Subject: Bench filler for reagent tubes

Hello,

We supply small makers of diagnostic kits. Most of them still fill reagent tubes by hand pipette, which is slow, and doses drift from one operator to the next. We want a benchtop machine that fills five tubes in one cycle, started by a foot pedal. We expect to sell 60 a year and need to build each for under 5,000 euros.

Doses run from 0.5 to 15 ml. Each head must be set on its own and repeat within 1 percent. The first tube is 10 mm across and 96 mm tall, with an 8.4 mm bore and a neck 7 mm outside and 5 mm inside. It takes up to 4 ml, and the outlet must not dip into the liquid. Larger bottles will follow, so the machine needs the whole range now. One operator, loading by hand, should manage 15 tubes a minute.

The reagents are watery salt buffers. They get spilled, and the machine is wiped down daily. Everything the liquid touches should come apart for washing without tools.

Bench space is 550 mm wide, 500 mm deep and 650 mm high, delivery hoses included; supply bottles stand outside it. Two people must be able to lift the machine, so 40 kg at most. There is 220 V mains on an ordinary C13 cord, and dry air at 6 bar, never above 7, on an 8 mm hose. Our pedal has a two-pin GX12 plug.

Hands work close to the moving parts. Whatever moves at the tubes must not press with more than 150 N, and must clear them if the pedal is released or the power fails.

A small machining and sheet-metal shop will build it. There is no money for dies or moulds, and one fitter assembles each machine.

Regards,
Product manager, bench equipment

# The design

**1. What each head has to do**

- Five tubes at 15 a minute is one cycle every 20 s. At 4 ml, filling and emptying at 20 mm/s take 0.6 s each, and diving and rising at 50 mm/s take 1.2 s each. That is under 4 s, so hand loading fits and no conveyor is needed.
- The pump load is worst with a blocked outlet and 7 bar of air.
- The station load is worst when a needle lands on something solid.

**2. One piston and one air cylinder per head**

- A peristaltic pump washes easily, but its hose wears and the dose drifts. Timed valves on a pressurised bottle give a dose that changes with level and viscosity. A piston measures volume directly.
- Five servo axes would take too much of the 5,000 euros when air is already on the bench. One large cylinder behind all five pistons would be cheaper still, but it would give all five the same stroke.
- The barrel bore is 20 mm, so 314 mm² × 50 mm gives 15.7 ml. A 16 mm bore would need 75 mm of stroke for 15 ml, and a longer pump. A 25 mm bore would make 0.5 ml a stroke of only 1 mm.
- The cylinder is a bought compact type, bore 25, stroke 50, with a through rod. Its area is 412 mm², so it gives 247 N at 6 bar and 289 N at 7 bar. The liquid then reaches 289 / 314 = 0.92 N/mm², or 9.2 bar. In the 2 mm barrel wall that is 0.92 × 10 / 2 = 4.6 MPa.

**3. The dose is a hard stop**

- The rod's front end carries a collar that stops on the floor of a hollow knob. The knob's M22 × 1 thread gives 0.314 ml a turn, and a brass-tipped screw locks it.
- At the longest stroke the collar still sits 6 mm inside the knob's bore when the pump is discharged, so it never opens a gap that could close on a finger.
- The three upright plates of a pump stand on one milled bed. The 289 N closes inside that module and stays out of the sheet-metal deck.

**4. Pumps on top, tubes in front**

- A pump with its knob run out is 384 mm long. Behind the 120 mm filling station on one level, that makes 504 mm, which is too deep. On top of a 260 mm cabinet the knobs reach out over the station, and the depth is 433 mm.
- Air tubes and cylinder take about 77 mm across, so the pumps stand 90 mm apart. The needles are 37.5 mm apart, which leaves 27.5 mm between tubes for fingers. Free 6 × 4 hoses join the two pitches.
- The barrels and valves hang behind the cabinet, so most drips there miss the deck.

**5. A liquid end that opens by hand**

- Hinged ferrule clamps with wing nuts hold the barrel and valve tee.
- Only a PTFE seal carrier and its two O-rings touch the barrel's bore. The carrier floats 0.5 mm sideways between steel discs that stay 1.5 mm clear of the bore, so a slight misalignment doesn't score it.
- Two sprung 8 mm balls steer the flow. Each spring's 0.22 N on a 25 mm² seat opens at about 0.09 bar. The way out of the barrel lies at its crown, so air leaves first.
- The barrel, piston, valve bodies, valve springs and needles are 316, for the salt.

**6. Getting a needle into a 5 mm mouth**

- A 3.2 mm needle has 0.9 mm to spare on each side. A 10 mm tube in a 10.3 mm pocket 28 mm deep can lean by 0.3 / 28 × 82 = 0.9 mm at its mouth, which uses all of it.
- So a sprung bar with five coned bushes lands on the necks first, with 4 N of spring force rising to 28 N and about 6 N of its own weight, and stays there while the needles dive and withdraw.
- A fixed nozzle above the tubes would save the lift, but it would have to squirt into a leaning 5 mm mouth.
- One bore 25 cylinder with 60 mm of stroke moves all five needles. A threaded sleeve sets the dive between 46 and 60 mm. At 46 mm the tip stays about 7 mm above 4 ml of liquid.
- Two 12 mm posts guide the head. Suppose a needle lands on a blockage: 113 N acts 46 mm ahead of the posts and 82 N acts 21 mm behind them, making 6.9 Nm. Over 51 mm between ball bushes that is 136 N, even if one sleeve takes it all. An outer needle adds 166 N sideways, about 215 N together. The bushes are rated at 410 N.

**7. Limiting what a hand can feel**

- The lift's reducer can't be set above 2 bar. Coming down, air gives 412 × 0.2 = 82 N and the head weighs 31 N, so 113 N in all. Going up there are 98 N against 31 N.
- A spring-return valve raises the head when the pedal is released, the emergency stop is pressed or the power fails.
- The stop also vents the pumps. A dead pump coil draws its piston back, so a stop never doses.

**8. Air and wiring under a wet deck**

- The controller, 24 V supply, valves and interface board sit inside the cabinet. Air tubes pass the deck in unions and switch leads in glands, all on sealing rings. The deck's rear lip laps over the cover.
- Of the controller's sixteen inputs, fourteen take the pedal, twelve cylinder switches and the stop circuit. Eight outputs take five pumps, the lift and the dump valve, with one spare.

**9. Making sixty a year without dies**

- *Base, beds, plates and bars:* milled 6061, anodised apart from the hidden deck stiffener and the base's earth contact under the control plate. A steel base of 440 × 320 × 15 would weigh 16.5 kg against 5.7 kg and push the machine past 40 kg.
- *Cabinet, deck and cover:* 1.5 mm 304, laser-cut; cabinet and deck are bent and welded together. The control plate inside is 2.5 mm 5052, cut and bent.
- *Pump and valve parts:* turned 316, with milled flats and ports; barrels honed; seal carriers and valve seats turned from PTFE. The five identical pumps turn 60 machines a year into at least 300 of each part.
- *Knobs, collars, needle nuts and lift parts:* turned 303, since they meet only splashes; the nuts' flutes are milled.
- *Tube holder:* milled acetal.
- *Posts and rods:* hardened stainless shafting, sawn and tapped.
- *Needles:* 316 tube, laser-welded into turned holders.
- *Springs:* coiled from wire, 316 in the valves and 304 on the coned bar.
- *Bought:* cylinders, air valves, clamps, ball bushes, seals, fittings, screen, controller, supply and fan.

**10. Order of assembly and service**

1. Fit feet, control plate and valve manifold to the base.
2. Equip the cabinet, lower it on and screw it from below.
3. Build each pump on its bed at the bench, then fix it with four M5 screws.
4. Build the tray with posts and lift, and screw it down from above. Lower the head on, then add the top bracket and back plate.
5. Fit collars and knobs, connect air and leads, close the cover, weigh doses and lock the knobs.

To remove a pump, run its knob right out first, as it can stand over the bed screws.

**11. Check against the brief**

- *Five tubes a cycle, pedal start:* met.
- *0.5 to 15 ml, each head alone:* met by the pumps, 1.6 mm of stroke to 15.7 ml. I estimate that a dry pump primes only from about 2 mm up, so the smallest doses are primed at a longer setting. Larger bottles need their own holder and bushes.
- *Repeat within 1 percent:* missed at small doses, else to be tested. At 0.5 ml that is 0.016 mm of stroke, while the seal carrier has 0.1 mm of end play. Small doses need a smaller barrel, and a piston that takes up that play but still lets the carrier float sideways. The bore has to be worked out and the pumps' air reduced to suit, as 289 N on a smaller piston passes 9.2 bar.
- *Outlet clear of 4 ml:* met by about 7 mm with the dive set to 46 mm; at 60 mm the tip would dip in.
- *15 tubes a minute:* to be tested with an operator.
- *Salt buffers and wiping:* to be tested. In the liquid, the valve springs are of 316, as their 0.3 mm wire would show attack first in 304. Outside it, the base is anodised, since bare it can pit, and the shafts, ball bushes, circlips and screws are stainless, since plain steel would rust. Hardened stainless stands salt less well than 304, so shafts and bushes must still be wiped dry.
- *Wetted parts apart without tools:* missed in part. Barrel, tee and needles come off by hand; the needles have fluted nuts 18 mm across, as hexagons would need a spanner. Valve housings, piston and the hexagonal hose nuts on tees and needles do need spanners, and pressed-in seats keep the valve balls and springs in their rooms. These parts must get fastenings turned by hand, and the seats a fit so loose that they drop out once the housings are off; whether they hold 9.2 bar has to be tested.
- *Size:* met at about 487 × 433 × 570 mm, over the stop button and hoses. The mains and pedal plugs on the left have the remaining 60 mm of width. The guard must keep within the remaining 67 mm of depth.
- *40 kg:* met on an estimate of 30 kg; weigh the first machine.
- *Mains, air and pedal connections:* met by a C14 inlet, an 8 mm hose tail and a two-pin GX12 socket.
- *150 N:* met at 113 N of steady force; the knock when 3 kg of head meets a hand at up to 150 mm/s comes on top and is to be tested.
- *Hands close to the moving parts:* missed. The station is open and the needles are bare, so a tip can still injure at 113 N. A clear guard must enclose the station, with a safety switch that keeps the lift valve dead while it is open. How it opens for loading, where the switch sits and how the hoses pass have to be worked out; the 15-a-minute test must include opening it.
- *Clears the tubes on pedal release or power failure:* met while air is on, missed once it is shut off: the head then sinks slowly on its throttle. Springs of nearly even force, whose kind and place have to be worked out, must hold it up instead over all 60 mm, with just over 49 N for its 31 N and a guessed 18 N of friction. The rise then presses with 98 − 31 + 49 = 116 N near the top, but at the foot of the dive the coned bar's springs push too and the tubes carry its weight: 116 + 28 + 6 = 150 N, with nothing in hand. The coned bar therefore needs softer springs, whose force has to be worked out. With the present ones, friction, their force and the bar's weight also leave the end of the dive only 113 − 49 − 18 − 28 − 6 = 12 N, so a full dive has to be tested.
- *5,000 euros:* not costed; parts and labour must be priced before release, with the guard and the other missing parts included. Air drive, one lift for five needles, repeated pump parts and standard bought units serve it.
- *No dies or moulds:* met.
- *One fitter:* to be tested. Pumps, tray and head are built apart, so that one person can handle them.

The model that follows doesn't yet have the smaller barrel with its piston, the hand fastenings of the pumps and hoses, the loose valve seats, the guard, the head's springs or the softer ones for the coned bar. All of them hold up its release, and the guard and both kinds of springs even a trial with hands at the tubes.

design.py (build123d, millimetres) builds the pieces and their assembly, and ends with product, the parts list, where each made piece names the folder of its shop programs. Its other words: bodies: what moves as one, the first standing still; joins: how the copies of a body hold; joints: a tree, each at 0 in the pose drawn; stops: copies that meet at the end of a range; followers: pushed along until they touch; springs: their two ends; cables: drawn only; order: each copy with the way it comes from, and how far; show: about six seconds of the product at work; yearly: how many are made in a year; spec: the ratings, loads, sizes and flows of such a product; drives: what moves each axis; tools: tool points with their payload. Part 1 of 4:

FILE: design.py
"""Benchtop five-head piston filler for diagnostic reagent tubes, driven by air."""
import math
from itertools import accumulate

from build123d import *


# ---------------------------------------------------------------- shop standards
PITCH = {3: 0.5, 4: 0.7, 5: 0.8, 6: 1}  # ISO 261 coarse threads
FINE = 1  # pitch of every thread from M10 up that the shop cuts
CLEAR = {3: 3.4, 4: 4.5, 5: 5.5, 6: 6.6}  # ISO 273 medium clearance holes
SINK = {4: 8, 5: 9.5, 6: 11}  # counterbores for ISO 4762 heads
CLINCH_HOLE = {3: 4.2, 4: 5.4, 5: 6.4}  # holes for self-clinching nuts and standoffs; those in 304 sheet are the hardened stainless kind
ROOMY = 6  # an M5 screw whose place depends on bends gets the hole of this size
EDGE = 0.5  # edge breaks and lead-ins
SLIP, PRESS = 0.03, 0.02  # play of a locating fit, interference of a press fit
DOWEL_D, DOWEL_L = 3, 10
G18, G18_PITCH, G14, G14_PITCH = 9.73, 0.907, 13.16, 1.337  # ISO 228 pipe threads
AIR_D = 6  # air tube and product hose, 6 x 4

# ---------------------------------------------------------------- base and cabinet
WIDTH, DEPTH, APRON = 440, 200, 120  # the apron is the base's part in front of the cabinet
BASE_T, BASE_CLIP = 15, 20
FOOT_H, FOOT_INSET, REAR_INSET, FOOT_SEAT, BASE_TAP = 15, 55, 25, 4.2, 9.5  # the rear feet stand back, under the pumps' overhang
FEET = [(x, y) for x in (FOOT_INSET, WIDTH - FOOT_INSET) for y in (FOOT_INSET - APRON, DEPTH - REAR_INSET)]
BASE_SINK = 6  # counterbores in the underside
LIFT_ACCESS = 10  # holes in the base, through which the lift cylinder is unscrewed from the tray
BASE_Z = FOOT_H + BASE_T
CABINET_H, SHEET, BEND_R = 260, 1.5, 2
WALL_H, CORNER_R = CABINET_H - SHEET, BEND_R + SHEET
DECK_Z = BASE_Z + CABINET_H
FLANGE, MITRE_GAP = 20, 0.7  # bottom flanges
OPENING = (20, 340)  # rear opening between the two returns
DECK_LIP = 25  # stiffens the deck under the pumps' rear ends, and sheds spills over the rear cover
FLANGE_LINE = 12  # from the outer face to the screws in a flange
CABINET_SCREWS = [(x, y) for x in (FLANGE_LINE, WIDTH - FLANGE_LINE) for y in (50, 150)] + [(x, FLANGE_LINE) for x in (110, 330)]
EARTH_STUD, EARTH_HOLE = (FLANGE_LINE, 100), 4
COVER_X, COVER_Z, COVER_R, COVER_SLOT = (4, 360), (BASE_Z + 2, DECK_Z - 12), 4, 6.5
COVER_SCREWS = [(x, z) for x in (11, 351) for z in (50, 150, 250)]
VENT_L, VENT_W, VENT_PITCH, VENTS, VENT_AT = 50, 4, (60, 10), (3, 8), (230, 100)  # air inlet in the cover
STIFFENER_L, STIFFENER_W, STIFFENER_T = 396, 60, 10

# Units in the walls: (y, z) on the side walls, (x, z) on the front and rear.
FAN_AT, FAN_S, FAN_T, FAN_PITCH = (83.5, 208), 92, 25, 82.5
GRILLE_R, GRILLE_W, GRILLE_BRIDGE = (12, 22, 32, 42), 5, 4
ROCKER_AT, ROCKER_CUT = (154, 118), (28.5, 22)
INLET_AT, INLET_CUT, INLET_R, INLET_PITCH = (155, 67), (27.5, 32), 2, 40  # IEC 60320 C14 with fuse drawer
PEDAL_AT, PEDAL_HOLE = (97, 68), 12.2  # GX12 socket
SCREEN_AT, SCREEN_BEZEL, SCREEN_CUT, SCREEN_WINDOW = (97.5, 205.5), (137, 103), (119, 93), (131, 65)
SCREEN_T, SCREEN_DEEP, SCREEN_CLAMP_X = 5, 32, 40
STOP_AT, STOP_HOLE = (75, 235), 22.3  # emergency stop in the right wall
DUMP_AT, DUMP_HOLES = (150, 150), [(-17.5, 9), (17.5, 9)]  # dump valve inside the right wall
BULKHEAD_D, BULKHEAD_HOLE, GROMMET_HOLE = 14, 14.2, 10
GLAND_D, GLAND_HOLE, RING_T = 12, 12.3, 1.5  # the deck is wet: its leads pass sealed glands, and glands and unions stand on sealing rings
LIFT_ELBOW_AT, LIFT_GROMMETS = (412, 108), [(332, 58), (340, 102.5)]
SUPPLY_ELBOW_AT = (408, 44)
REGULATOR_AT, REGULATOR_OUT, REGULATOR_PITCH, REGULATOR_RISE = (405, 215), 24, 34, 30
REGULATOR_SCREWS = [(REGULATOR_AT[0] + s * REGULATOR_PITCH / 2, REGULATOR_AT[1] + REGULATOR_RISE) for s in (-1, 1)]

# ---------------------------------------------------------------- pumps
PUMPS, PUMP_PITCH, FIRST_PUMP = 5, 90, 60
PUMP_X = [FIRST_PUMP + i * PUMP_PITCH for i in range(PUMPS)]
BED_W, BED_H, PAD_H, BED_FRONT = 40, 20, 32, 1
PLATE_T, PLATE_BELOW, PLATE_ABOVE, PLATE_SINK = 12, 22, 20, 5.5
AXIS_Z = DECK_Z + PAD_H + PLATE_BELOW
CYLINDER_S, CYLINDER_R, CYLINDER_SCREWS, CYLINDER_BORE, CYLINDER_DEAD = 40, 3, 26, 25, 39  # ISO 21287: a body is its stroke + CYLINDER_DEAD long
ROD_D, ROD_OUT, ROD_TAP, PORT_IN, GROOVE_X, SIDE_GROOVE = 10, 6, 12, 10, 8.5, 6.5
# The barrel gives 0.314 ml a millimetre: 0.5 ml at 1.6, 15.7 ml at most. With 2.2 ml of dead room it primes from 2 mm up.
PUMP_STROKE, DOSE_STROKE = 50, 10
STOP_Y, TAIL_Y = 3, 75  # front faces of the stop plate and the tail plate
CYLINDER_Y = TAIL_Y + PLATE_T
HEAD_Y = CYLINDER_Y + PUMP_STROKE + CYLINDER_DEAD  # front face of the head plate
BED_REAR = HEAD_Y + PLATE_T
BED_GAPS = [(STOP_Y + PLATE_T, TAIL_Y), (CYLINDER_Y, HEAD_Y)]
BED_SCREWS = [(x, y) for x in (-12, 12) for y in (28, 62)]
# How each plate stands on the bed: its front face, screw size and screw offset from the middle
PLATE_FEET = {"stop": (STOP_Y, 5, 13), "tail": (TAIL_Y, 4, 5), "head": (HEAD_Y, 4, 5)}
PLATE_DOWELS = {"stop": (-6, 6), "tail": (0,), "head": (0,)}  # two square the stop plate; the cylinder squares the others
BED_DOWELS = [(x, PLATE_FEET[kind][0] + PLATE_T / 2) for kind, places in PLATE_DOWELS.items() for x in places]
BED_SINK, FOOT_THREAD = {4: 4.5, 5: 5.5}, {4: 9, 5: 10}
DOWEL_SLOT, DOWEL_SLOT_R = 4, 1.25  # the tail plate's dowel lies in a slot, which takes up the cylinder's length
TAIL_HOLE, LOCK_D, LOCK_L, LOCK_TIP = 14, 5, 8, 1.2
UNIONS, DECK_GLAND = [(-42, 134), (-42, 171)], (-31, 152)  # from each pump's axis
STIFFENER_AT = (PUMP_X[2], 45)
STIFFENER_SCREWS = [(PUMP_X[i] + 32, STIFFENER_AT[1]) for i in (0, 3)]


def tube_end(d, z, way, chamfer=EDGE):
    """The two points of a chamfered end, in rising order; way is -1 at the lower end and 1 at the upper."""
    return [(d, z - way * chamfer), (d - 2 * chamfer, z)][::way]


def mouth(d, z, way, chamfer=EDGE):
    """The two points of a bore's lead-in, in rising order."""
    return [(d, z - way * chamfer), (d + 2 * chamfer, z)][::way]


# Round pieces are given by their half sections: (diameter, z) points outside and inside.
KNOB_D, KNOB_HEAD, KNOB_CHAMFER, KNOB_THREAD, KNOB_L, KNOB_THREAD_L = 28, 12, 2, 22, 86, 66
KNOB_BORE, KNOB_BORE_L = 16, 56  # the collar stops on this bore's floor, and at no setting leaves the bore
KNOB = ([*tube_end(KNOB_D, 0, -1, KNOB_CHAMFER), *tube_end(KNOB_D, KNOB_HEAD, 1), (KNOB_THREAD, KNOB_HEAD), *tube_end(KNOB_THREAD, KNOB_L, 1, 0.8)],
        [(0, 0), (0, KNOB_L - KNOB_BORE_L), (KNOB_BORE, KNOB_L - KNOB_BORE_L), *mouth(KNOB_BORE, KNOB_L, 1)])
# The collar tapers down to the rod, so that no shoulder closes on the tail plate.
COLLAR_D, COLLAR_BODY, COLLAR_L, COLLAR_SINK, STUD_HOLE = 14, 62, 72, 41, 6.1
COLLAR = ([*tube_end(COLLAR_D, 0, -1, 0.3), (COLLAR_D, COLLAR_BODY), (ROD_D, COLLAR_L)],
          [*mouth(SINK[6], 0, -1, 0.3), (SINK[6], COLLAR_SINK), (STUD_HOLE, COLLAR_SINK), (STUD_HOLE, COLLAR_L)])
COLLAR_Y = CYLINDER_Y - ROD_OUT - COLLAR_L
KNOB_Y = COLLAR_Y - DOSE_STROKE - (KNOB_L - KNOB_BORE_L)

# DIN 32676 DN20 clamp ferrule
FERRULE_D, FERRULE_RIM, FERRULE_ANGLE, BEAD_D, BEAD_R, BEAD_DEEP = 34, 2.85, 20, 27.5, 1.5, 0.8
GASKET_T, GASKET_FREE, NECK_D, BORE = 1.4, 1.7, 24, 20
FERRULE_T = FERRULE_RIM + (FERRULE_D - NECK_D) / 2 * math.tan(math.radians(FERRULE_ANGLE))


def ferrule(z, way, raised=0):
    """Outline of a clamp ferrule whose face lies at z, or is raised beyond it."""
    face = z + way * raised
    return [(NECK_D, z - way * FERRULE_T), (FERRULE_D, z - way * FERRULE_RIM), (FERRULE_D, face - way * 0.3), (FERRULE_D - 0.6, face)][::way]


RELIEF_W, NARROW_RELIEF = 2, 1.5


def thread_end(d, length, relief, width=RELIEF_W):
    """Outline of a male thread below z = 0, from its chamfered tip to the relief under the shoulder."""
    return [*tube_end(d, -length, -1, (d - relief) / 2), (d, -width), (relief, -width), (relief, 0)]


# The barrel's dry end has no gasket: a spigot centres it in the adaptor, whose raised face holds it square
ADAPTOR_L, ADAPTOR_THREAD, ADAPTOR_THREAD_L, ADAPTOR_BORE, ADAPTOR_RECESS = 10, 20, 10, 15, 3.5
ADAPTOR_FACE = ADAPTOR_L + GASKET_T
VENT_D, VENT_Z = 3, 3  # vents the room behind the piston and takes a pin spanner
ADAPTOR = ([*thread_end(ADAPTOR_THREAD, ADAPTOR_THREAD_L, 18.4), (NECK_D, 0), *ferrule(ADAPTOR_L, 1, GASKET_T)],
           [(ADAPTOR_BORE, -ADAPTOR_THREAD_L), (ADAPTOR_BORE, ADAPTOR_FACE - ADAPTOR_RECESS), (NECK_D, ADAPTOR_FACE - ADAPTOR_RECESS), *mouth(NECK_D, ADAPTOR_FACE, 1)])
BARREL_L, BARREL_LEAD, BARREL_SPIGOT = 63, 1.5, 3
BARREL = ([*tube_end(NECK_D - SLIP, -BARREL_SPIGOT, -1, 0.3), (NECK_D - SLIP, 0), *ferrule(0, -1), *ferrule(BARREL_L, 1)],
          [(BORE + 1, -BARREL_SPIGOT), (BORE, BARREL_LEAD - BARREL_SPIGOT), *mouth(BORE, BARREL_L, 1, 0.2)])
BARREL_Y = BED_REAR + ADAPTOR_FACE
TEE_Y = BARREL_Y + BARREL_L + GASKET_T
CLAMP_Y = [BARREL_Y - GASKET_T / 2, TEE_Y - GASKET_T / 2]
CLAMP_D, CLAMP_W, CLAMP_BORE, CLAMP_BOLT, CLAMP_SEAT, WING_L = 46, 14, 28, 26, 9, 44
WING_TURN = [(90, 90), (90, 90), (90, 90), (90, -25), (90, -25)]

# Piston: only the PTFE seal carrier touches the bore. It floats 0.5 each way between two steel discs, which stay 1.5 clear
ROD_END_Y = HEAD_Y + ROD_OUT + PUMP_STROKE
PISTON_D, PISTON_PLATE, PISTON_GAP, SPACER_D = 17, 2, 2, 12  # PISTON_GAP: from the piston's head to the tee, discharged; it takes the cylinder's stroke tolerance
HUB_D, HUB_L, NOSE_D, NOSE_AF, NOSE_FLAT, PISTON_L, PISTON_TAP = 10, 11, 10, 8, 3.5, 17, 9
PISTON_Y = TEE_Y - PISTON_GAP - PISTON_PLATE - HUB_L
SPACER_L = PISTON_Y - ROD_END_Y
PISTON_SPACER = ([*tube_end(SPACER_D, 0, -1, 0.3), (SPACER_D, SPACER_L - PISTON_PLATE), (PISTON_D, SPACER_L - PISTON_PLATE), *tube_end(PISTON_D, SPACER_L, 1, 0.3)],
                 [(STUD_HOLE, 0), *mouth(STUD_HOLE, SPACER_L, 1, 0.3)])
# The liquid presses the face seal inward: a shoulder behind the piston's head backs it, and covers the gap round the hub
FACE_SEAL_ROOT, FACE_SEAL_D, FACE_SEAL_DEEP = 12.2, 16.4, 1.1
PISTON = ([*tube_end(HUB_D, 0, -1), (HUB_D, HUB_L - FACE_SEAL_DEEP), (FACE_SEAL_ROOT, HUB_L - FACE_SEAL_DEEP), (FACE_SEAL_ROOT, HUB_L),
           (PISTON_D, HUB_L), *tube_end(PISTON_D, HUB_L + PISTON_PLATE, 1, 0.3), (NOSE_D, HUB_L + PISTON_PLATE), *tube_end(NOSE_D, PISTON_L, 1)], None)
STUD_L, STUD_IN = 35, 7.5
CARRIER_D, CARRIER_L, CARRIER_BORE, SEAL_ROOT, SEAL_W, SEAL_Z = 19.9, 10.9, 11, 16.6, 2.65, (1.6, 5.8)
CARRIER = ([*tube_end(CARRIER_D, 0, -1, 0.3),
            *[p for z in SEAL_Z for p in ((CARRIER_D, z), (SEAL_ROOT, z), (SEAL_ROOT, z + SEAL_W), (CARRIER_D, z + SEAL_W))],
            *tube_end(CARRIER_D, CARRIER_L, 1, 0.3)],
           [(CARRIER_BORE, 0), (CARRIER_BORE, CARRIER_L - FACE_SEAL_DEEP), (FACE_SEAL_D, CARRIER_L - FACE_SEAL_DEEP), (FACE_SEAL_D, CARRIER_L)])

# Valve tee and its two ball check valves; both pass liquid upward. The inlet valve lies in the tee, the outlet valve in the upper housing.
TEE_S, TEE_H, TEE_AXIS = 30, 40, 34
TEE_NOSE_D, TEE_NOSE_L = 12, 4
TEE_WAY, TEE_WAY_Y = 4.5, 7.5  # the way leaves at the crown of the bore, so that air goes out first
ARROW_L, ARROW_BARB, ARROW_W, ARROW_DEEP = 20, 8, 2.5, 0.3  # flow arrow on the tee's closed end
PORT_D, PORT_TAP, PORT_DEEP, PORT_GAP = 16, 7, 8.5, 0.2  # PORT_GAP: from a housing's end to the port's floor
PORT_FLOOR = TEE_H / 2 - PORT_DEEP
# A PTFE seat shuts ball and spring into their room. Its coned boss wedges an O-ring into the corner between tee and housing,
# so that the ring seals on all three, ahead of the port's thread, which stays dry
SEAT_D, SEAT_DEEP, SEAT_T, SEAT_PRESS, SEAT_BOSS, SEAT_MOUTH, SEAT_ANGLE, VALVE_WAY = 11, 4, 2, 0.05, 6.6, 6.5, 90, 3.5
SEAT_SEAL_Z = (SEAT_D - SEAT_BOSS) / 2 * (1 - math.sin(math.radians(45))) - PORT_GAP  # middle of the three-cornered gland
SEAT_LEAD, SEAT_LEAD_ANGLE = 0.4, 60  # countersink that leads seat and ring into their bore
SEAT_LEAD_D = SEAT_D + 2 * SEAT_LEAD * math.tan(math.radians(SEAT_LEAD_ANGLE / 2))
BALL_D, BALL_LIFT, CHAMBER_D, CHAMBER_TOP, SPRING_ROOM_D, SPRING_ROOM_TOP = 8, 2, 9.5, 11.3, 5.5, 21.5  # heights from the room's mouth
# At full lift the ball stops on two lands of the chamber's roof. The flutes between them keep the way open at any flow
FLUTE_D, FLUTE_X, FLUTE_TOP = 4, 2.5, 14.5
DRILL_ANGLE = 140
VALVE_Y = TEE_Y + TEE_AXIS


def point(d, angle=DRILL_ANGLE):
    """Height of a cone from its tip to the diameter d."""
    return d / 2 / math.tan(math.radians(angle / 2))


def valve_room(z):
    """Half section of the room for a seat, a ball and its spring, from its mouth at z."""
    return [(SEAT_LEAD_D, z), (SEAT_D, z + SEAT_LEAD), (SEAT_D, z + SEAT_DEEP), (CHAMBER_D, z + SEAT_DEEP), (CHAMBER_D, z + CHAMBER_TOP),
            (SPRING_ROOM_D, z + CHAMBER_TOP), (SPRING_ROOM_D, z + SPRING_ROOM_TOP), (VALVE_WAY, z + SPRING_ROOM_TOP)]


def port(way):
    """Half section of a tapped port of the tee, in rising order."""
    return [(PORT_D - FINE, way * PORT_FLOOR), (PORT_D - FINE, way * (TEE_H / 2 - PORT_TAP)), (PORT_D, way * (TEE_H / 2 - PORT_TAP)), (PORT_D, way * TEE_H / 2)][::way]


TEE_NECK = ([*ferrule(0, -1), (NECK_D, TEE_AXIS - TEE_S / 2)], None)
TEE_VALVES = [*port(-1), *valve_room(-PORT_FLOOR), (VALVE_WAY, PORT_FLOOR), *port(1)]
ARROW_TIP = (0, ARROW_L / 2)
ARROW_TAILS = [(length * math.sin(math.radians(turn)), ARROW_L / 2 - length * math.cos(math.radians(turn))) for length, turn in ((ARROW_BARB, -40), (ARROW_L, 0), (ARROW_BARB, 40))]
VALVE_SEAT = ([(SEAT_BOSS, -PORT_GAP), (SEAT_D + SEAT_PRESS, SEAT_DEEP - SEAT_T), *tube_end(SEAT_D + SEAT_PRESS, SEAT_DEEP, 1, 0.3)],
              [(VALVE_WAY, -PORT_GAP), (VALVE_WAY, SEAT_DEEP - point(SEAT_MOUTH - VALVE_WAY, SEAT_ANGLE)), (SEAT_MOUTH, SEAT_DEEP)])
# M10 x 1 nipple for a 6 x 4 hose: the cone in the nut wedges the hose on the barb
NIPPLE_D, NIPPLE_RELIEF, BARB_NECK_D, BARB_D, BARB_TIP_D, BARB_NECK, BARB_L, HOSE_WAY = 10, 8.4, 4.5, 5.3, 4.1, 3, 7, 3
HOSE_NUT_L, HOSE_NUT_IN = 17, 8


def nipple(foot, z):
    """Outline of a hose nipple, from the relief at its foot, by the end of its thread at z, to the tip of its barb."""
    return [(NIPPLE_RELIEF, foot), (NIPPLE_RELIEF, foot + NARROW_RELIEF), (NIPPLE_D, foot + NARROW_RELIEF), *tube_end(NIPPLE_D, z, 1, 0.7),
            (BARB_NECK_D, z), (BARB_NECK_D, z + BARB_NECK), (BARB_D, z + BARB_NECK), (BARB_TIP_D, z + BARB_L)]


def hexagon(af, low, high, grooves=()):
    """Turned outline of a hexagon between two heights, with 30 degree chamfers on its corners and grooves round it."""
    face, corners = af - EDGE, 1.2 * af
    rise = (corners - face) / 2 * math.tan(math.radians(30))
    return [(face, low), (corners, low + rise), *[p for z in grooves for p in ((corners, z), (face, z), (face, z + NARROW_RELIEF), (corners, z + NARROW_RELIEF))],
            (corners, high - rise), (face, high)]


HOUSING_AF, HOUSING_HEX, HOUSING_THREAD_L, HOUSING_SPIGOT_D, HOUSING_NIPPLE, HOUSING_STEP = 22, 16, 6.4, 14.2, 32, 18
HOUSING_IN = PORT_DEEP - PORT_GAP
HOUSING_GROOVES = {"inlet": (5, 10), "outlet": (10,)}  # the second groove marks the inlet


def housing_section(side, room):
    return ([*tube_end(HOUSING_SPIGOT_D, -HOUSING_IN, -1, 0.3), *thread_end(PORT_D, HOUSING_THREAD_L, HOUSING_SPIGOT_D, NARROW_RELIEF),
             *hexagon(HOUSING_AF, 0, HOUSING_HEX, HOUSING_GROOVES[side]), *nipple(HOUSING_HEX, HOUSING_NIPPLE)],
            [*room, (VALVE_WAY, HOUSING_STEP), (HOSE_WAY, HOUSING_STEP + point(VALVE_WAY - HOSE_WAY)), (HOSE_WAY, HOUSING_NIPPLE + BARB_L)])


HOUSING, INLET_HOUSING = housing_section("outlet", valve_room(-HOUSING_IN)), housing_section("inlet", [(VALVE_WAY, -HOUSING_IN)])
# 0.043 N a millimetre and 5.2 mm of preload: a valve opens at 0.1 bar, and 1.4 mm on the free length changes that by a quarter
VALVE_SPRING_D, VALVE_WIRE, VALVE_COILS, VALVE_SPRING_FREE = 5, 0.3, 16, 17
BALL_SEAT = SEAT_DEEP - point(SEAT_MOUTH, SEAT_ANGLE) + BALL_D / 2 / math.sin(math.radians(SEAT_ANGLE / 2))  # from a room's mouth to the ball's centre
BALL_CUP = math.sqrt((BALL_D / 2) ** 2 - (VALVE_SPRING_D / 2 - VALVE_WIRE) ** 2)  # from the ball's centre to its spring
VALVE_SPRING_L = SPRING_ROOM_TOP - BALL_SEAT - BALL_CUP
ROOM_Z = {"inlet": AXIS_Z - PORT_FLOOR, "outlet": AXIS_Z + PORT_FLOOR + PORT_GAP}
BALL_Z = {side: z + BALL_SEAT for side, z in ROOM_Z.items()}
VALVE_NUT_Z = TEE_H / 2 + HOUSING_NIPPLE - HOSE_NUT_IN

# ---------------------------------------------------------------- filling station; x is taken from its middle
STATION_X, NEEDLE_Y, NEEDLE_PITCH = 301, -91, 37.5
NEEDLE_X = [(i - (PUMPS - 1) / 2) * NEEDLE_PITCH for i in range(PUMPS)]
TRAY_W, TRAY_Y, TRAY_T, TONGUE_W, TONGUE_Y, INSIDE_R = 236, (-118, -36), 18, 48, -2, 5
TRAY_Z = BASE_Z + TRAY_T
TRAY_SCREWS = [(x, -46) for x in (-70, -30, 30, 70)]  # from above, behind the holder
TRAY_SINK, TRAY_SOCKET = {4: 5.5, 5: 6, 6: 6.5}, 6
HOLDER_L, HOLDER_W, HOLDER_H, HOLDER_EDGE = 216, 50, 38, 1
POCKET_D, POCKET_DEEP = 10.3, 28
TUBE_D, TUBE_L, TUBE_NECK_D, TUBE_NECK_L = 10, 88, 7, 8
TUBE_Z = TRAY_Z + HOLDER_H - POCKET_DEEP
LEDGE_L, LEDGE_W, LEDGE_H, LEDGE_PITCH, LEDGE_TAP, CLIP = 50, 10, 18, 30, 9, 1.5
SIDE_LEDGES = [(s * (TRAY_W - LEDGE_W) / 2, TRAY_Y[0] + LEDGE_L / 2) for s in (-1, 1)]
BACK_LEDGES = [(s * 70, NEEDLE_Y + (HOLDER_W + LEDGE_W) / 2) for s in (-1, 1)]
LEDGE_SCREWS = [(x, y + s * LEDGE_PITCH / 2) for x, y in SIDE_LEDGES for s in (-1, 1)] + [(x + s * LEDGE_PITCH / 2, y) for x, y in BACK_LEDGES for s in (-1, 1)]
# Between the side ledges the holder's ends are parts of one circle, so that it can't wedge when it goes in askew
HOLDER_FOOT_D, HOLDER_FOOT_H, HOLDER_FOOT_R = TRAY_W - 2 * LEDGE_W - 0.5, LEDGE_H + 1, 2
POST_D, POST_L, POST_TAP, POST_Y = 12, 250, 13, -45
POSTS = [(s * 102, POST_Y) for s in (-1, 1)]
POST_Z = TRAY_Z - TRAY_SOCKET
LIFT_Y, LIFT_STROKE = -24, 60
LIFT_SCREWS = [(x * CYLINDER_SCREWS / 2, LIFT_Y + y * CYLINDER_SCREWS / 2) for x in (-1, 1) for y in (-1, 1)]
LIFT_TOP = TRAY_Z + CYLINDER_DEAD + LIFT_STROKE
LIFT_ROD_Z = LIFT_TOP + ROD_OUT + LIFT_STROKE
LIFT_ROD_L, LIFT_ROD_AF, LIFT_ROD_HEX, LIFT_ROD_STUD, LIFT_ROD_TAP = 28, 14, 4, 10, 12.5
LIFT_ROD_THREAD = LIFT_ROD_L - LIFT_ROD_HEX - NARROW_RELIEF
BAR_L, BAR_Y, BAR_T, BAR_H, BAR_STEP_Y = 254, (-109, -15), 15, 44, -62
BAR_Z = LIFT_ROD_Z + LIFT_ROD_L
BAR_TOP = BAR_Z + BAR_H
# Floating joint: screw and washer clamp only the lift rod's spigot, which has 0.75 of side play in the bar. The posts alone guide the head
SPIGOT_D, SPIGOT_HOLE, SPIGOT_PLAY, BAR_SINK_D, BAR_SINK = 9, 10.5, 0.2, 14, 30
SPIGOT_TOP = LIFT_ROD_L + BAR_H - BAR_SINK + SPIGOT_PLAY
LIFT_ROD = ([*thread_end(6, LIFT_ROD_STUD, 4.6), *tube_end(ROD_D, 0, -1, 0.6), (ROD_D, LIFT_ROD_L - LIFT_ROD_HEX),
             *hexagon(LIFT_ROD_AF, LIFT_ROD_L - LIFT_ROD_HEX, LIFT_ROD_L), (SPIGOT_D, LIFT_ROD_L), *tube_end(SPIGOT_D, SPIGOT_TOP, 1)], None)
# Depth stop: a sleeve on the lift rod's thread lands on a nylon washer on the cylinder. It sets the dive from 60 down to 46,
# where the crests of its thread meet the end of the cylinder's rod. Run right up, it leaves that rod's spanner flats free
DEPTH_D, DEPTH_BORE, DEPTH_HEX, DEPTH_RANGE, DEPTH_NUT_T, STOP_WASHER_T = 13, 10.5, 5, 14, 3, 6
DEPTH_Z, DEPTH_TOP = LIFT_TOP + STOP_WASHER_T + LIFT_STROKE, LIFT_ROD_Z + DEPTH_RANGE + DEPTH_HEX
DEPTH_L = DEPTH_TOP - DEPTH_Z
DEPTH_SLEEVE = ([*tube_end(DEPTH_D, 0, -1, 0.3), (DEPTH_D, DEPTH_L - DEPTH_HEX), *hexagon(LIFT_ROD_AF, DEPTH_L - DEPTH_HEX, DEPTH_L)],
                [(DEPTH_BORE, 0), (DEPTH_BORE, DEPTH_L - DEPTH_HEX), (ROD_D, DEPTH_L - DEPTH_HEX), (ROD_D, DEPTH_L)])
SLOT_W, SLOT_L = 10.2, 180
SLEEVE_D, SLEEVE_L, SLEEVE_FLANGE_D, SLEEVE_FLANGE_T, SLEEVE_SEAT, SLEEVE_RECESS = 25, 89, 29, 3, 29.5, 3
BUSH_D, BUSH_L, CIRCLIP_D, CIRCLIP_W, CIRCLIP_T, BUSH_IN = 21, 30, 22, 1.1, 1, 4  # LM12UU bushes, DIN 472 21 x 1 grooves
CIRCLIP_Z = (BUSH_IN - CIRCLIP_W, SLEEVE_L - BUSH_IN)
SLEEVE_Z = BAR_TOP - SLEEVE_L
SLEEVE = ([*tube_end(SLEEVE_D - 0.2, 0, -1), (SLEEVE_D - 0.2, SLEEVE_L - BAR_H - 1), (SLEEVE_D - SLIP, SLEEVE_L - BAR_H),
           (SLEEVE_D - SLIP, SLEEVE_L - SLEEVE_FLANGE_T), (SLEEVE_FLANGE_D, SLEEVE_L - SLEEVE_FLANGE_T), *tube_end(SLEEVE_FLANGE_D, SLEEVE_L, 1)],
          [*mouth(BUSH_D, 0, -1), *[p for z in CIRCLIP_Z for p in ((BUSH_D, z), (CIRCLIP_D, z), (CIRCLIP_D, z + CIRCLIP_W), (BUSH_D, z + CIRCLIP_W))],
           *mouth(BUSH_D, SLEEVE_L, 1)])
BUSH_SPACER_D, BUSH_SPACER_BORE, BUSH_SPACER_L = BUSH_D - 0.2, 17, SLEEVE_L - 2 * (BUSH_IN + BUSH_L)
BUSH_SPACER = ([*tube_end(BUSH_SPACER_D, 0, -1, 0.3), *tube_end(BUSH_SPACER_D, BUSH_SPACER_L, 1, 0.3)], [(BUSH_SPACER_BORE, 0), (BUSH_SPACER_BORE, BUSH_SPACER_L)])
RODS = [(s * 111, NEEDLE_Y) for s in (-1, 1)]
FLANGED_D, FLANGED_L, FLANGED_S, FLANGED_T, FLANGED_PCD = 19, 29, 30, 6, 29  # square-flanged ball bush
FLANGED_PILOT, PILOT_SPARE = 6, 0.5  # the pilots of bushes and needles stand in bored seats, which are a little deeper
FLANGED_SCREWS = [(x + a * FLANGED_PCD / 8 ** 0.5, y + b * FLANGED_PCD / 8 ** 0.5) for x, y in RODS for a in (-1, 1) for b in (-1, 1)]
SPRING_ROD_L, SPRING_ROD_TAP, ROD_HOLE = 145, 10, 10.5
CENTRING_W, CENTRING_T, CENTRING_SOCKET = 36, 12, 8
SPRING_ROD_Z = BAR_TOP + FLANGED_L - SPRING_ROD_L
CENTRING_TOP = SPRING_ROD_Z + CENTRING_SOCKET
CENTRING_Z = CENTRING_TOP - CENTRING_T
BAR_SPRING_D, BAR_WIRE, BAR_COILS, BAR_SPRING_FREE = 13, 1, 20, 100
BAR_SPRING_L = BAR_TOP - BAR_T - CENTRING_TOP
CAP_D, CAP_H, CAP_CHAMFER, CAP_FLANGE_D, CAP_FLANGE_T, CAP_STUD = 10, 9, 1.5, 14, 2, 8
ROD_CAP = ([*thread_end(5, CAP_STUD, 3.8), (CAP_FLANGE_D, 0), *tube_end(CAP_FLANGE_D, CAP_FLANGE_T, 1, 0.3), (CAP_D, CAP_FLANGE_T), *tube_end(CAP_D, CAP_H, 1, CAP_CHAMFER)], None)
CONE_D, CONE_ANGLE, CONE_FLANGE_D, CONE_FLANGE_T, CONE_THREAD, CONE_L, CONE_THREAD_L = 13, 60, 17, 4, 12, 26, 16
# The bush never touches the needle: it has a short throat above its cone, and a wide relief in which the tip parks
CONE_WAY, CONE_THROAT, CONE_RELIEF = 6, 3.5, 8
CENTRING_BUSH = ([*tube_end(CONE_FLANGE_D, -CONE_FLANGE_T, -1, 0.3), (CONE_FLANGE_D, 0), (CONE_THREAD, 0), *tube_end(CONE_THREAD, CONE_L, 1, 1)],
                 [(CONE_D, -CONE_FLANGE_T), (CONE_WAY, point(CONE_D - CONE_WAY, CONE_ANGLE) - CONE_FLANGE_T), (CONE_WAY, CONE_THROAT),
                  (CONE_RELIEF, CONE_THROAT + point(CONE_RELIEF - CONE_WAY)), (CONE_RELIEF, CONE_L)])
# The needle runs right through its holder, so that the liquid meets no joint. With its nut off, it lifts out upward.
NEEDLE_D, NEEDLE_WALL, NEEDLE_L, NEEDLE_SOCKET = 3.2, 0.5, 120, 3.3
NEEDLE_AF, NEEDLE_HEX, NEEDLE_PILOT_D, NEEDLE_PILOT, NEEDLE_STEM, NEEDLE_THREAD_L, NEEDLE_NIPPLE, NEEDLE_NUT_T = 16, 3, 12, 8, 27, 15, 12, 8
NEEDLE_TOP = NEEDLE_NIPPLE + BARB_L
NEEDLE_NUT_D, GRIPS, GRIP_R = 18, 8, 1.5  # fluted, so that fingers undo it for washing
NEEDLE_HOLDER = ([*tube_end(NIPPLE_D, -NEEDLE_STEM, -1, 0.6), (NIPPLE_D, -NEEDLE_PILOT), *tube_end(NEEDLE_PILOT_D - SLIP, -NEEDLE_PILOT, -1), (NEEDLE_PILOT_D - SLIP, 0),
                  *hexagon(NEEDLE_AF, 0, NEEDLE_HEX), *nipple(NEEDLE_HEX, NEEDLE_NIPPLE)], [(NEEDLE_SOCKET, -NEEDLE_STEM), (NEEDLE_SOCKET, NEEDLE_TOP)])
NEEDLE_Z = BAR_TOP + NEEDLE_TOP - NEEDLE_L  # at the deepest dive the tip stays 8 above the dose that is set
BRACKET_D, BRACKET_T, BRACKET_CLIP, BRACKET_SOCKET, BRACKET_TAP = 63, 16, 5, 4, 9.5
EAR_L, EAR_T, EAR_R, EAR_HOLE_X = 282, 11, 3, 133  # the ears' M5 holes stand empty
BRACKET_Z = POST_Z + POST_L - BRACKET_SOCKET
BACK_L, BACK_T, BACK_H = 246, 10, 32
BACK_Z = BRACKET_Z - BACK_H
BACK_SCREWS, BACK_TONGUE_W, BACK_TONGUE_H = (-110, 110), 132, 32
WALL_SCREWS, WALL_SCREW_Z, WALL_SINK = (-56, 56), 233, 5.5  # reached from the front, between the needles and under the nozzle bar

# ---------------------------------------------------------------- inside the cabinet
PANEL_X, PANEL_Y, PANEL_H, PANEL_T, PANEL_FOOT = (64, 380), 50, 215, 2.5, 42  # PANEL_Y: the inner plate's rear face; its foot points to the rear opening
PANEL_SCREWS = [(x, 80) for x in (72, 140, 370)]
PANEL_STEP = (143, 135)  # left of this and above it the plate is cut away, for a hand at the screen's sockets and clamps
RAIL_W, RAIL_H, RAIL_HAT, RAIL_END = 35, 7.5, 27, 10  # EN 60715 top-hat rail
CONTROL_Z, MAINS_Z = 190, 92
SUPPLY_X, SUPPLY_SIZE = 110, (40, 90, 100)
EARTH_BLOCK_X, EARTH_BLOCK_SIZE = 84, (6.2, 48, 40)
WAYS, WAY_PITCH, TERMINALS_X = 4, 6.2, 165
PLC_X, PLC_SIZE = 178, (70, 90, 60)
RAILS = {"Rail": (127, MAINS_Z, 110), "Controller rail": (PLC_X, CONTROL_Z, PLC_SIZE[0])}  # x, z and length
RAIL_SCREWS = [(x + s * (length / 2 - RAIL_END), z) for x, z, length in RAILS.values() for s in (-1, 1)]
BOARD_AT, BOARD_SIZE, BOARD_T, BOARD_R, BOARD_HOLE, STANDOFF_L = (295, 190), (160, 80), 1.6, 3, 3.2, 10
BOARD_HOLES = [(x, y) for x in (-75, 0, 75) for y in (-35, 35)]  # on the board, whose +x is the machine's -x
BOARD_SCREWS = [(BOARD_AT[0] - x, BOARD_AT[1] + y) for x, y in BOARD_HOLES]
BOARD_Y = PANEL_Y - PANEL_T + STANDOFF_L
SENSOR_SOCKETS = [(60 - 10 * k, 25) for k in range(13)]  # the pedal, then two reed switches a cylinder
COIL_SOCKETS = [(63 - 18 * k, -25) for k in range(8)]  # five pumps, lift, dump valve, one spare
POWER_TERMINAL, STOP_TERMINAL, INPUT_HEADER, OUTPUT_HEADER = (68, 8), (-68, 8), (15, 8), (-27, 8)
STATIONS, STATION_PITCH, MANIFOLD_AT, MANIFOLD_SIZE = 6, 22, (271, 134), (150, 60, 28)
VALVE_X = [MANIFOLD_AT[0] + (k - (STATIONS - 1) / 2) * STATION_PITCH for k in range(STATIONS)]
VALVE_SIZE, VALVE_PORT, VALVE_SCREW, COIL_END = (18, 56, 27), 9.5, (6, 21), 62
VALVE_Z = BASE_Z + MANIFOLD_SIZE[2]
REDUCER_H = 20  # pressure reducer between the manifold and the lift valve
MANIFOLD_SCREWS = [(MANIFOLD_AT[0] + a * 70, MANIFOLD_AT[1] + b * VALVE_PORT) for a in (-1, 1) for b in (-1, 1)]
EXHAUST_Y = 19

LOW, HIGH = (Align.CENTER, Align.CENTER, Align.MIN), (Align.CENTER, Align.CENTER, Align.MAX)


# ================================================================ shared features
def front(x, y, z):
    """A place whose z points to the operator and whose y points up."""
    return Location(Plane((x, y, z), (1, 0, 0), (0, -1, 0)))


def rear(x, y, z):
    return Location(Plane((x, y, z), (-1, 0, 0), (0, 1, 0)))


def left(x, y, z):
    return Location(Plane((x, y, z), (0, -1, 0), (-1, 0, 0)))


def right(x, y, z):
    return Location(Plane((x, y, z), (0, 1, 0), (1, 0, 0)))


def down(x, y, z):
    return Location((x, y, z), (180, 0, 0))


def half_section(outside, inside=None):
    """Half section of a round piece, from its (diameter, z) points."""
    inside = inside or [(0, outside[0][1]), (0, outside[-1][1])]
    corners = list(dict.fromkeys([*outside, *reversed(inside)]))
    with BuildSketch(Plane.XZ) as section:
        Polygon(*[(d / 2, z) for d, z in corners], align=None)
    return section.sketch


def core_depth(d, depth):
    """A blind thread's core hole goes three pitches deeper than the thread."""
    return depth + 3 * PITCH[d]


def tapped_hole(d, depth):
    Hole(d / 2, depth)
    Hole((d - PITCH[d]) / 2, core_depth(d, depth))


def sunk_hole(d, sink):
    CounterBoreHole(CLEAR[d] / 2, SINK[d] / 2, sink)


def seat_hole(d, depth=None, lead=EDGE):
    CounterSinkHole(d / 2, d / 2 + lead, depth, 90)


def break_rims(part, size=EDGE):
    """Chamfers the outlines of a plate's top and bottom faces."""
    faces = part.faces().sort_by(Axis.Z)
    chamfer(faces[0].outer_wire().edges() + faces[-1].outer_wire().edges(), size)


def clipped(x, y, clip=CLIP):
    """Outline of a plate between two x and two y, with its corners clipped."""
    with BuildSketch() as outline:
        with Locations((sum(x) / 2, sum(y) / 2)):
            Rectangle(x[1] - x[0], y[1] - y[0])
        if clip:
            chamfer(outline.vertices(), clip)
    return outline.sketch


def across(size):
    return -size / 2, size / 2


def bead_groove(z, way):
    """The groove in a ferrule's face that takes the gasket's bead."""
    with Locations((0, 0, z + way * (BEAD_R - BEAD_DEEP))):
        Torus(BEAD_D / 2, BEAD_R, mode=Mode.SUBTRACT)


def hexagon_bar(af, length=200):
    with BuildSketch(Plane.XY.offset(-length / 2)) as section:
        RegularPolygon(af / 2, 6, major_radius=False)
    return section.sketch


# ================================================================ base and cabinet
def base_outline():
    with BuildSketch() as outline:
        with Locations((0, -APRON)):
            Rectangle(WIDTH, APRON + DEPTH, align=Align.MIN)
        chamfer(outline.vertices().group_by(Axis.Y)[0], BASE_CLIP)
    return outline.sketch


def make_base():
    with BuildPart() as base:
        extrude(base_outline(), BASE_T)
        break_rims(base)
        with Locations(*[down(x, y, 0) for x, y in FEET]):
            tapped_hole(5, BASE_TAP)
        with Locations(*[down(x, y, 0) for x, y in CABINET_SCREWS]):
            sunk_hole(ROOMY, BASE_SINK)
        with Locations(*[(STATION_X + x, y) for x, y in LIFT_SCREWS]):
            Hole(LIFT_ACCESS / 2)
        for d, places in ((5, PANEL_SCREWS + [(STATION_X + x, y) for x, y in TRAY_SCREWS]), (4, MANIFOLD_SCREWS)):
            with Locations(*[(x, y, BASE_T) for x, y in places]):
                tapped_hole(d, BASE_TAP)
    return base.part


def left_wall_holes():
    """Cut-outs of the left wall, drawn in the machine's y and z."""
    with BuildSketch() as holes:
        with Locations(FAN_AT):
            for r in GRILLE_R:
                bridge = math.degrees(math.asin((GRILLE_BRIDGE + GRILLE_W) / 2 / r))
                for quarter in range(4):
                    SlotArc(CenterArc((0, 0), r, 45 + 90 * quarter + bridge, 90 - 2 * bridge), GRILLE_W)
            with GridLocations(FAN_PITCH, FAN_PITCH, 2, 2):
                Circle(CLEAR[4] / 2)
        with Locations(ROCKER_AT):
            Rectangle(*ROCKER_CUT)
        with Locations(INLET_AT):
            RectangleRounded(*INLET_CUT, INLET_R)
            with GridLocations(INLET_PITCH, 0, 2, 1):
                Circle(CLEAR[3] / 2)
        with Locations(PEDAL_AT):
            Circle(PEDAL_HOLE / 2)
    return holes.sketch


def front_wall_holes():
    """Cut-outs of the front wall, drawn in the machine's x and z."""
    with BuildSketch() as holes:
        with Locations(SCREEN_AT):
            Rectangle(*SCREEN_CUT)
        with Locations(LIFT_ELBOW_AT):
            Circle(BULKHEAD_HOLE / 2)
        with Locations(*LIFT_GROMMETS):
            Circle(GROMMET_HOLE / 2)
        with Locations(*[(STATION_X + x, WALL_SCREW_Z) for x in WALL_SCREWS]):
            Circle(CLINCH_HOLE[5] / 2)
    return holes.sketch


def right_wall_holes():
    with BuildSketch() as holes:
        with Locations(STOP_AT):
            Circle(STOP_HOLE / 2)
        with Locations(*[(DUMP_AT[0] + y, DUMP_AT[1] + z) for y, z in DUMP_HOLES]):
            Circle(CLEAR[3] / 2)
    return holes.sketch


def rear_wall_holes():
    with BuildSketch() as holes:
        with Locations(*COVER_SCREWS, *REGULATOR_SCREWS):
            Circle(CLINCH_HOLE[4] / 2)
        with Locations(SUPPLY_ELBOW_AT):
            Circle(BULKHEAD_HOLE / 2)
    return holes.sketch


def bend_section(radius, thickness):
    """Section of a right-angled bend whose outer faces meet at the origin."""
    outer = radius + thickness
    with BuildSketch() as section:
        with Locations((outer, outer)):
            Circle(outer)
            Circle(radius, mode=Mode.SUBTRACT)
        Rectangle(outer, outer, align=Align.MIN, mode=Mode.INTERSECT)
    return section.sketch


FLANGE_END = CORNER_R + MITRE_GAP
MITRE = FLANGE + MITRE_GAP


def make_cabinet():
    """Left, front and right wall, with mitred bottom flanges and two rear returns, bent from one sheet."""
    side = [(CORNER_R, FLANGE_END), (FLANGE, MITRE), (FLANGE, DEPTH - FLANGE_END), (CORNER_R, DEPTH - FLANGE_END)]
    with BuildPart() as cabinet:
        with BuildSketch(Plane.XY.offset(BASE_Z + CORNER_R)):
            with Locations((WIDTH / 2, DEPTH / 2)):
                RectangleRounded(WIDTH, DEPTH, CORNER_R)
                RectangleRounded(WIDTH - 2 * SHEET, DEPTH - 2 * SHEET, BEND_R, mode=Mode.SUBTRACT)
            with Locations((sum(OPENING) / 2, DEPTH)):
                Rectangle(OPENING[1] - OPENING[0], 4 * SHEET, mode=Mode.SUBTRACT)
        extrude(amount=WALL_H - CORNER_R)
        for place, length in ((right(FLANGE_END, 0, BASE_Z), WIDTH), (front(0, DEPTH - FLANGE_END, BASE_Z), DEPTH), (rear(WIDTH, FLANGE_END, BASE_Z), DEPTH)):
            extrude(place * bend_section(BEND_R, SHEET), length - 2 * FLANGE_END)
        with BuildSketch(Plane.XY.offset(BASE_Z)):
            Polygon(*side, align=None)
            Polygon(*[(WIDTH - x, y) for x, y in reversed(side)], align=None)
            Polygon((FLANGE_END, CORNER_R), (WIDTH - FLANGE_END, CORNER_R), (WIDTH - MITRE, FLANGE), (MITRE, FLANGE), align=None)
            with Locations(*CABINET_SCREWS):
                Circle(CLINCH_HOLE[5] / 2, mode=Mode.SUBTRACT)
            with Locations(EARTH_STUD):
                Circle(EARTH_HOLE / 2, mode=Mode.SUBTRACT)
        extrude(amount=SHEET)
        extrude(Plane.YZ * left_wall_holes(), SHEET, (1, 0, 0), mode=Mode.SUBTRACT)
        extrude(Plane.XZ * front_wall_holes(), SHEET, (0, 1, 0), mode=Mode.SUBTRACT)
        extrude(Plane.XZ.offset(-DEPTH) * rear_wall_holes(), SHEET, (0, -1, 0), mode=Mode.SUBTRACT)
        extrude(Plane.YZ.offset(WIDTH) * right_wall_holes(), SHEET, (-1, 0, 0), mode=Mode.SUBTRACT)
    return cabinet.part


def deck_face():
    """The deck's flat top, up to where its rear lip begins to bend."""
    with BuildSketch() as top:
        RectangleRounded(WIDTH, DEPTH, CORNER_R, align=Align.MIN)
        with Locations(*[(p + x, y) for p in PUMP_X for x, y in BED_SCREWS], *STIFFENER_SCREWS):
            Circle(CLEAR[5] / 2, mode=Mode.SUBTRACT)
        with Locations(*[(p + x, y) for p in PUMP_X for x, y in UNIONS]):
            Circle(BULKHEAD_HOLE / 2, mode=Mode.SUBTRACT)
        with Locations(*[(p + DECK_GLAND[0], DECK_GLAND[1]) for p in PUMP_X]):
            Circle(GLAND_HOLE / 2, mode=Mode.SUBTRACT)
    return top.sketch


def make_deck():
    length = COVER_X[1] - COVER_X[0]
    with BuildPart() as deck:
        extrude(deck_face(), SHEET)
        extrude(Plane((COVER_X[0], DEPTH + CORNER_R, SHEET), (0, -1, 0), (1, 0, 0)) * bend_section(BEND_R, SHEET), length)
        with Locations((COVER_X[0], DEPTH + BEND_R, SHEET - DECK_LIP)):
            Box(length, SHEET, DECK_LIP - CORNER_R, align=Align.MIN)
    return deck.part


def rear_cover_face():
    with BuildSketch() as face:
        with Locations((sum(COVER_X) / 2, sum(COVER_Z) / 2)):
            RectangleRounded(COVER_X[1] - COVER_X[0], COVER_Z[1] - COVER_Z[0], COVER_R)
        with Locations(*COVER_SCREWS):
            SlotOverall(COVER_SLOT, CLEAR[4], mode=Mode.SUBTRACT)
        with Locations(VENT_AT):
            with GridLocations(*VENT_PITCH, *VENTS):
                SlotOverall(VENT_L, VENT_W, mode=Mode.SUBTRACT)
    return face.sketch


def make_rear_cover():
    with BuildPart() as cover:
        extrude(rear_cover_face(), SHEET)
    return cover.part


STIFFENER_HOLES = [(x - STIFFENER_AT[0], y - STIFFENER_AT[1]) for x, y in [(p + x, y) for p in PUMP_X for x, y in BED_SCREWS] + STIFFENER_SCREWS]


def make_stiffener():
    """Flat bar under the deck, tapped for the pump beds."""
    with BuildPart() as stiffener:
        Box(STIFFENER_L, STIFFENER_W, STIFFENER_T, align=HIGH)
        with Locations(*STIFFENER_HOLES):
            Hole(5 / 2)
    return stiffener.part


def inner_plate_face():
    """The inner plate's upright above its bend, drawn in the machine's x and z."""
    (start, end), (step_x, step_z), foot, top = PANEL_X, PANEL_STEP, BASE_Z + 2 * PANEL_T, BASE_Z + PANEL_H
    with BuildSketch() as face:
        Polygon((start, foot), (end, foot), (end, top), (step_x, top), (step_x, step_z), (start, step_z), align=None)
        fillet(face.vertices().sort_by(Axis.Y)[2:], COVER_R)
        with Locations(*RAIL_SCREWS):
            Circle(CLINCH_HOLE[4] / 2, mode=Mode.SUBTRACT)
        with Locations(*BOARD_SCREWS):
            Circle(CLINCH_HOLE[3] / 2, mode=Mode.SUBTRACT)
    return face.sketch


def make_inner_plate():
    length, outer = PANEL_X[1] - PANEL_X[0], 2 * PANEL_T
    with BuildPart() as plate:
        extrude(right(PANEL_X[0], PANEL_Y - PANEL_T, BASE_Z) * bend_section(PANEL_T, PANEL_T), length)
        extrude(Plane.XZ.offset(-PANEL_Y) * inner_plate_face(), PANEL_T, (0, -1, 0))
        with Locations((PANEL_X[0], PANEL_Y + PANEL_T, BASE_Z)):
            Box(length, PANEL_FOOT - outer, PANEL_T, align=Align.MIN)
        with Locations(*[(x, y, BASE_Z + PANEL_T) for x, y in PANEL_SCREWS]):
            Hole(CLEAR[5] / 2, PANEL_T)
    return plate.part


def make_interface_board():
    with BuildPart() as board:
        with BuildSketch():
            RectangleRounded(*BOARD_SIZE, BOARD_R)
            with Locations(*BOARD_HOLES):
                Circle(BOARD_HOLE / 2, mode=Mode.SUBTRACT)
        extrude(amount=BOARD_T)
    return board.part

# ================================================================ pump
def bed_outline():
    return clipped(across(BED_W), (BED_FRONT, BED_REAR), EDGE)


def make_pump_bed():
    with BuildPart() as bed:
        extrude(bed_outline(), PAD_H)
        for start, end in BED_GAPS:
            with Locations((0, (start + end) / 2, BED_H)):
                Box(2 * BED_W, end - start, PAD_H, align=LOW, mode=Mode.SUBTRACT)
        with Locations(*BED_SCREWS):
            Hole(CLEAR[5] / 2)
        for y, d, x in PLATE_FEET.values():
            with Locations(down(-x, y + PLATE_T / 2, 0), down(x, y + PLATE_T / 2, 0)):
                sunk_hole(d, BED_SINK[d])
        with Locations(*[(x, y, PAD_H) for x, y in BED_DOWELS]):
            seat_hole(DOWEL_D - PRESS, DOWEL_L / 2, 0.3)
    return bed.part


def plate_outline(kind):
    """An upright plate of a pump, about the pump's axis. The two on the cylinder follow its upper corners."""
    with BuildSketch() as outline:
        with Locations((0, -PLATE_BELOW)):
            Rectangle(BED_W, PLATE_BELOW + PLATE_ABOVE, align=(Align.CENTER, Align.MIN))
        chamfer(outline.vertices().group_by(Axis.Y)[0], EDGE)
        fillet(outline.vertices().group_by(Axis.Y)[-1], EDGE if kind == "stop" else CYLINDER_R)
    return outline.sketch


def plate_foot(kind):
    """The dowel holes and two threads in a plate's foot."""
    _, d, x = PLATE_FEET[kind]
    with Locations(front(-x, -PLATE_BELOW, PLATE_T / 2), front(x, -PLATE_BELOW, PLATE_T / 2)):
        tapped_hole(d, FOOT_THREAD[d])
    with Locations(*[front(at, -PLATE_BELOW, PLATE_T / 2) for at in PLATE_DOWELS[kind]]):
        seat_hole(DOWEL_D + SLIP, DOWEL_L / 2 + 1, 0.3)
    if kind == "tail":
        with BuildSketch() as slot:
            RectangleRounded(DOWEL_D + SLIP, DOWEL_SLOT, DOWEL_SLOT_R)
        extrude(front(0, -PLATE_BELOW, PLATE_T / 2) * slot.sketch, -DOWEL_L / 2 - 1, mode=Mode.SUBTRACT)


def make_stop_plate():
    with BuildPart() as plate:
        extrude(plate_outline("stop"), PLATE_T)
        with Locations((0, 0, PLATE_T)):
            seat_hole(KNOB_THREAD)
        plate_foot("stop")
        with Locations(right(BED_W / 2, 0, PLATE_T / 2)):
            Hole(LOCK_D / 2, BED_W / 2)
    return plate.part


def cylinder_plate(kind, bore):
    with BuildPart() as plate:
        extrude(plate_outline(kind), PLATE_T)
        with Locations((0, 0, PLATE_T)):
            seat_hole(bore)
            with GridLocations(CYLINDER_SCREWS, CYLINDER_SCREWS, 2, 2):
                sunk_hole(5, PLATE_SINK)
        plate_foot(kind)
    return plate.part


def make_tail_plate():
    return cylinder_plate("tail", TAIL_HOLE)


def make_head_plate():
    return cylinder_plate("head", ADAPTOR_THREAD)


def turned(section):
    with BuildPart() as piece:
        revolve(half_section(*section), Axis.Z)
    return piece.part


def turned_from_hexagon(section, af):
    with BuildPart() as piece:
        revolve(half_section(*section), Axis.Z)
        extrude(hexagon_bar(af), 200, mode=Mode.INTERSECT)
    return piece.part


def make_stroke_knob():
    return turned(KNOB)


def make_stop_collar():
    return turned(COLLAR)


def make_ferrule_adaptor():
    with BuildPart() as adaptor:
        revolve(half_section(*ADAPTOR), Axis.Z)
        with Locations(front(0, -NECK_D / 2, VENT_Z)):
            Hole(VENT_D / 2, NECK_D / 2)
    return adaptor.part


def make_barrel():
    with BuildPart() as barrel:
        revolve(half_section(*BARREL), Axis.Z)
        bead_groove(BARREL_L, 1)
    return barrel.part


def make_piston_spacer():
    return turned(PISTON_SPACER)


def make_seal_carrier():
    return turned(CARRIER)


def make_piston():
    with BuildPart() as piston:
        revolve(half_section(*PISTON), Axis.Z)
        with Locations(down(0, 0, 0)):
            tapped_hole(6, PISTON_TAP)
        with Locations(*[(0, s * (NOSE_AF + NOSE_D) / 2, PISTON_L) for s in (-1, 1)]):
            Box(NOSE_D, NOSE_D, NOSE_FLAT, align=HIGH, mode=Mode.SUBTRACT)
    return piston.part


def tee_outline():
    return clipped(across(TEE_S), across(TEE_H), EDGE)


def valve_flutes(room):
    """The two flutes beside a spring's room; room is the place of the valve's mouth, with z pointing out."""
    with Locations(*[room * Pos(s * FLUTE_X, 0) for s in (-1, 1)]):
        Hole(FLUTE_D / 2, FLUTE_TOP)


def make_valve_tee():
    """The barrel's axis is z and the valves' axis is y."""
    with BuildPart() as tee:
        revolve(half_section(*TEE_NECK), Axis.Z)
        extrude(Plane.XY.offset(TEE_AXIS - TEE_S / 2) * tee_outline(), TEE_S)
        bead_groove(0, -1)
        revolve(rear(0, 0, TEE_AXIS) * half_section(TEE_VALVES), Axis((0, 0, TEE_AXIS), (0, 1, 0)), mode=Mode.SUBTRACT)
        valve_flutes(front(0, -PORT_FLOOR, TEE_AXIS))
        with Locations(down(0, 0, 0)):
            Hole(TEE_NOSE_D / 2, TEE_NOSE_L)
        with Locations(down(0, TEE_WAY_Y, 0)):
            Hole(TEE_WAY / 2, TEE_AXIS - 1)
        with BuildSketch(Plane.XY.offset(TEE_AXIS + TEE_S / 2)):
            for tail in ARROW_TAILS:
                SlotCenterPoint([(a + b) / 2 for a, b in zip(tail, ARROW_TIP)], ARROW_TIP, ARROW_W)
        extrude(amount=-ARROW_DEEP, mode=Mode.SUBTRACT)
    return tee.part


def make_valve_housing():
    with BuildPart() as housing:
        revolve(half_section(*HOUSING), Axis.Z)
        extrude(hexagon_bar(HOUSING_AF), 200, mode=Mode.INTERSECT)
        valve_flutes(down(0, 0, -HOUSING_IN))
    return housing.part


def make_inlet_housing():
    return turned_from_hexagon(INLET_HOUSING, HOUSING_AF)


def make_valve_seat():
    return turned(VALVE_SEAT)


def coil(outer, wire, length):
    with BuildPart() as spring:
        Cylinder(outer / 2, length, align=LOW)
        Hole(outer / 2 - wire)
    return spring.part


def make_valve_spring():
    return coil(VALVE_SPRING_D, VALVE_WIRE, VALVE_SPRING_L)


# ================================================================ filling station
def tray_outline():
    with BuildSketch() as outline:
        add(clipped(across(TRAY_W), TRAY_Y))
        add(clipped(across(TONGUE_W), (TRAY_Y[0], TONGUE_Y)))
        fillet(outline.vertices().filter_by(lambda v: abs(v.Y - TRAY_Y[1]) < 0.01 and abs(v.X) < TONGUE_W), INSIDE_R)
    return outline.sketch


def make_tray():
    with BuildPart() as tray:
        extrude(tray_outline(), TRAY_T)
        break_rims(tray)
        with Locations(*[(x, y, TRAY_T) for x, y in TRAY_SCREWS]):
            sunk_hole(5, TRAY_SINK[5])
        for d, places in ((4, LEDGE_SCREWS), (5, LIFT_SCREWS), (6, POSTS)):
            with Locations(*[down(x, y, 0) for x, y in places]):
                sunk_hole(d, TRAY_SINK[d])
        with Locations(*[(x, y, TRAY_T) for x, y in POSTS]):
            seat_hole(POST_D + SLIP, TRAY_SOCKET)
    return tray.part


def ledge_outline():
    return clipped(across(LEDGE_L), across(LEDGE_W))


def make_ledge():
    with BuildPart() as ledge:
        extrude(ledge_outline(), LEDGE_H)
        break_rims(ledge)
        with Locations(down(-LEDGE_PITCH / 2, 0, 0), down(LEDGE_PITCH / 2, 0, 0)):
            tapped_hole(4, LEDGE_TAP)
    return ledge.part


def holder_outline():
    return clipped(across(HOLDER_L), across(HOLDER_W))
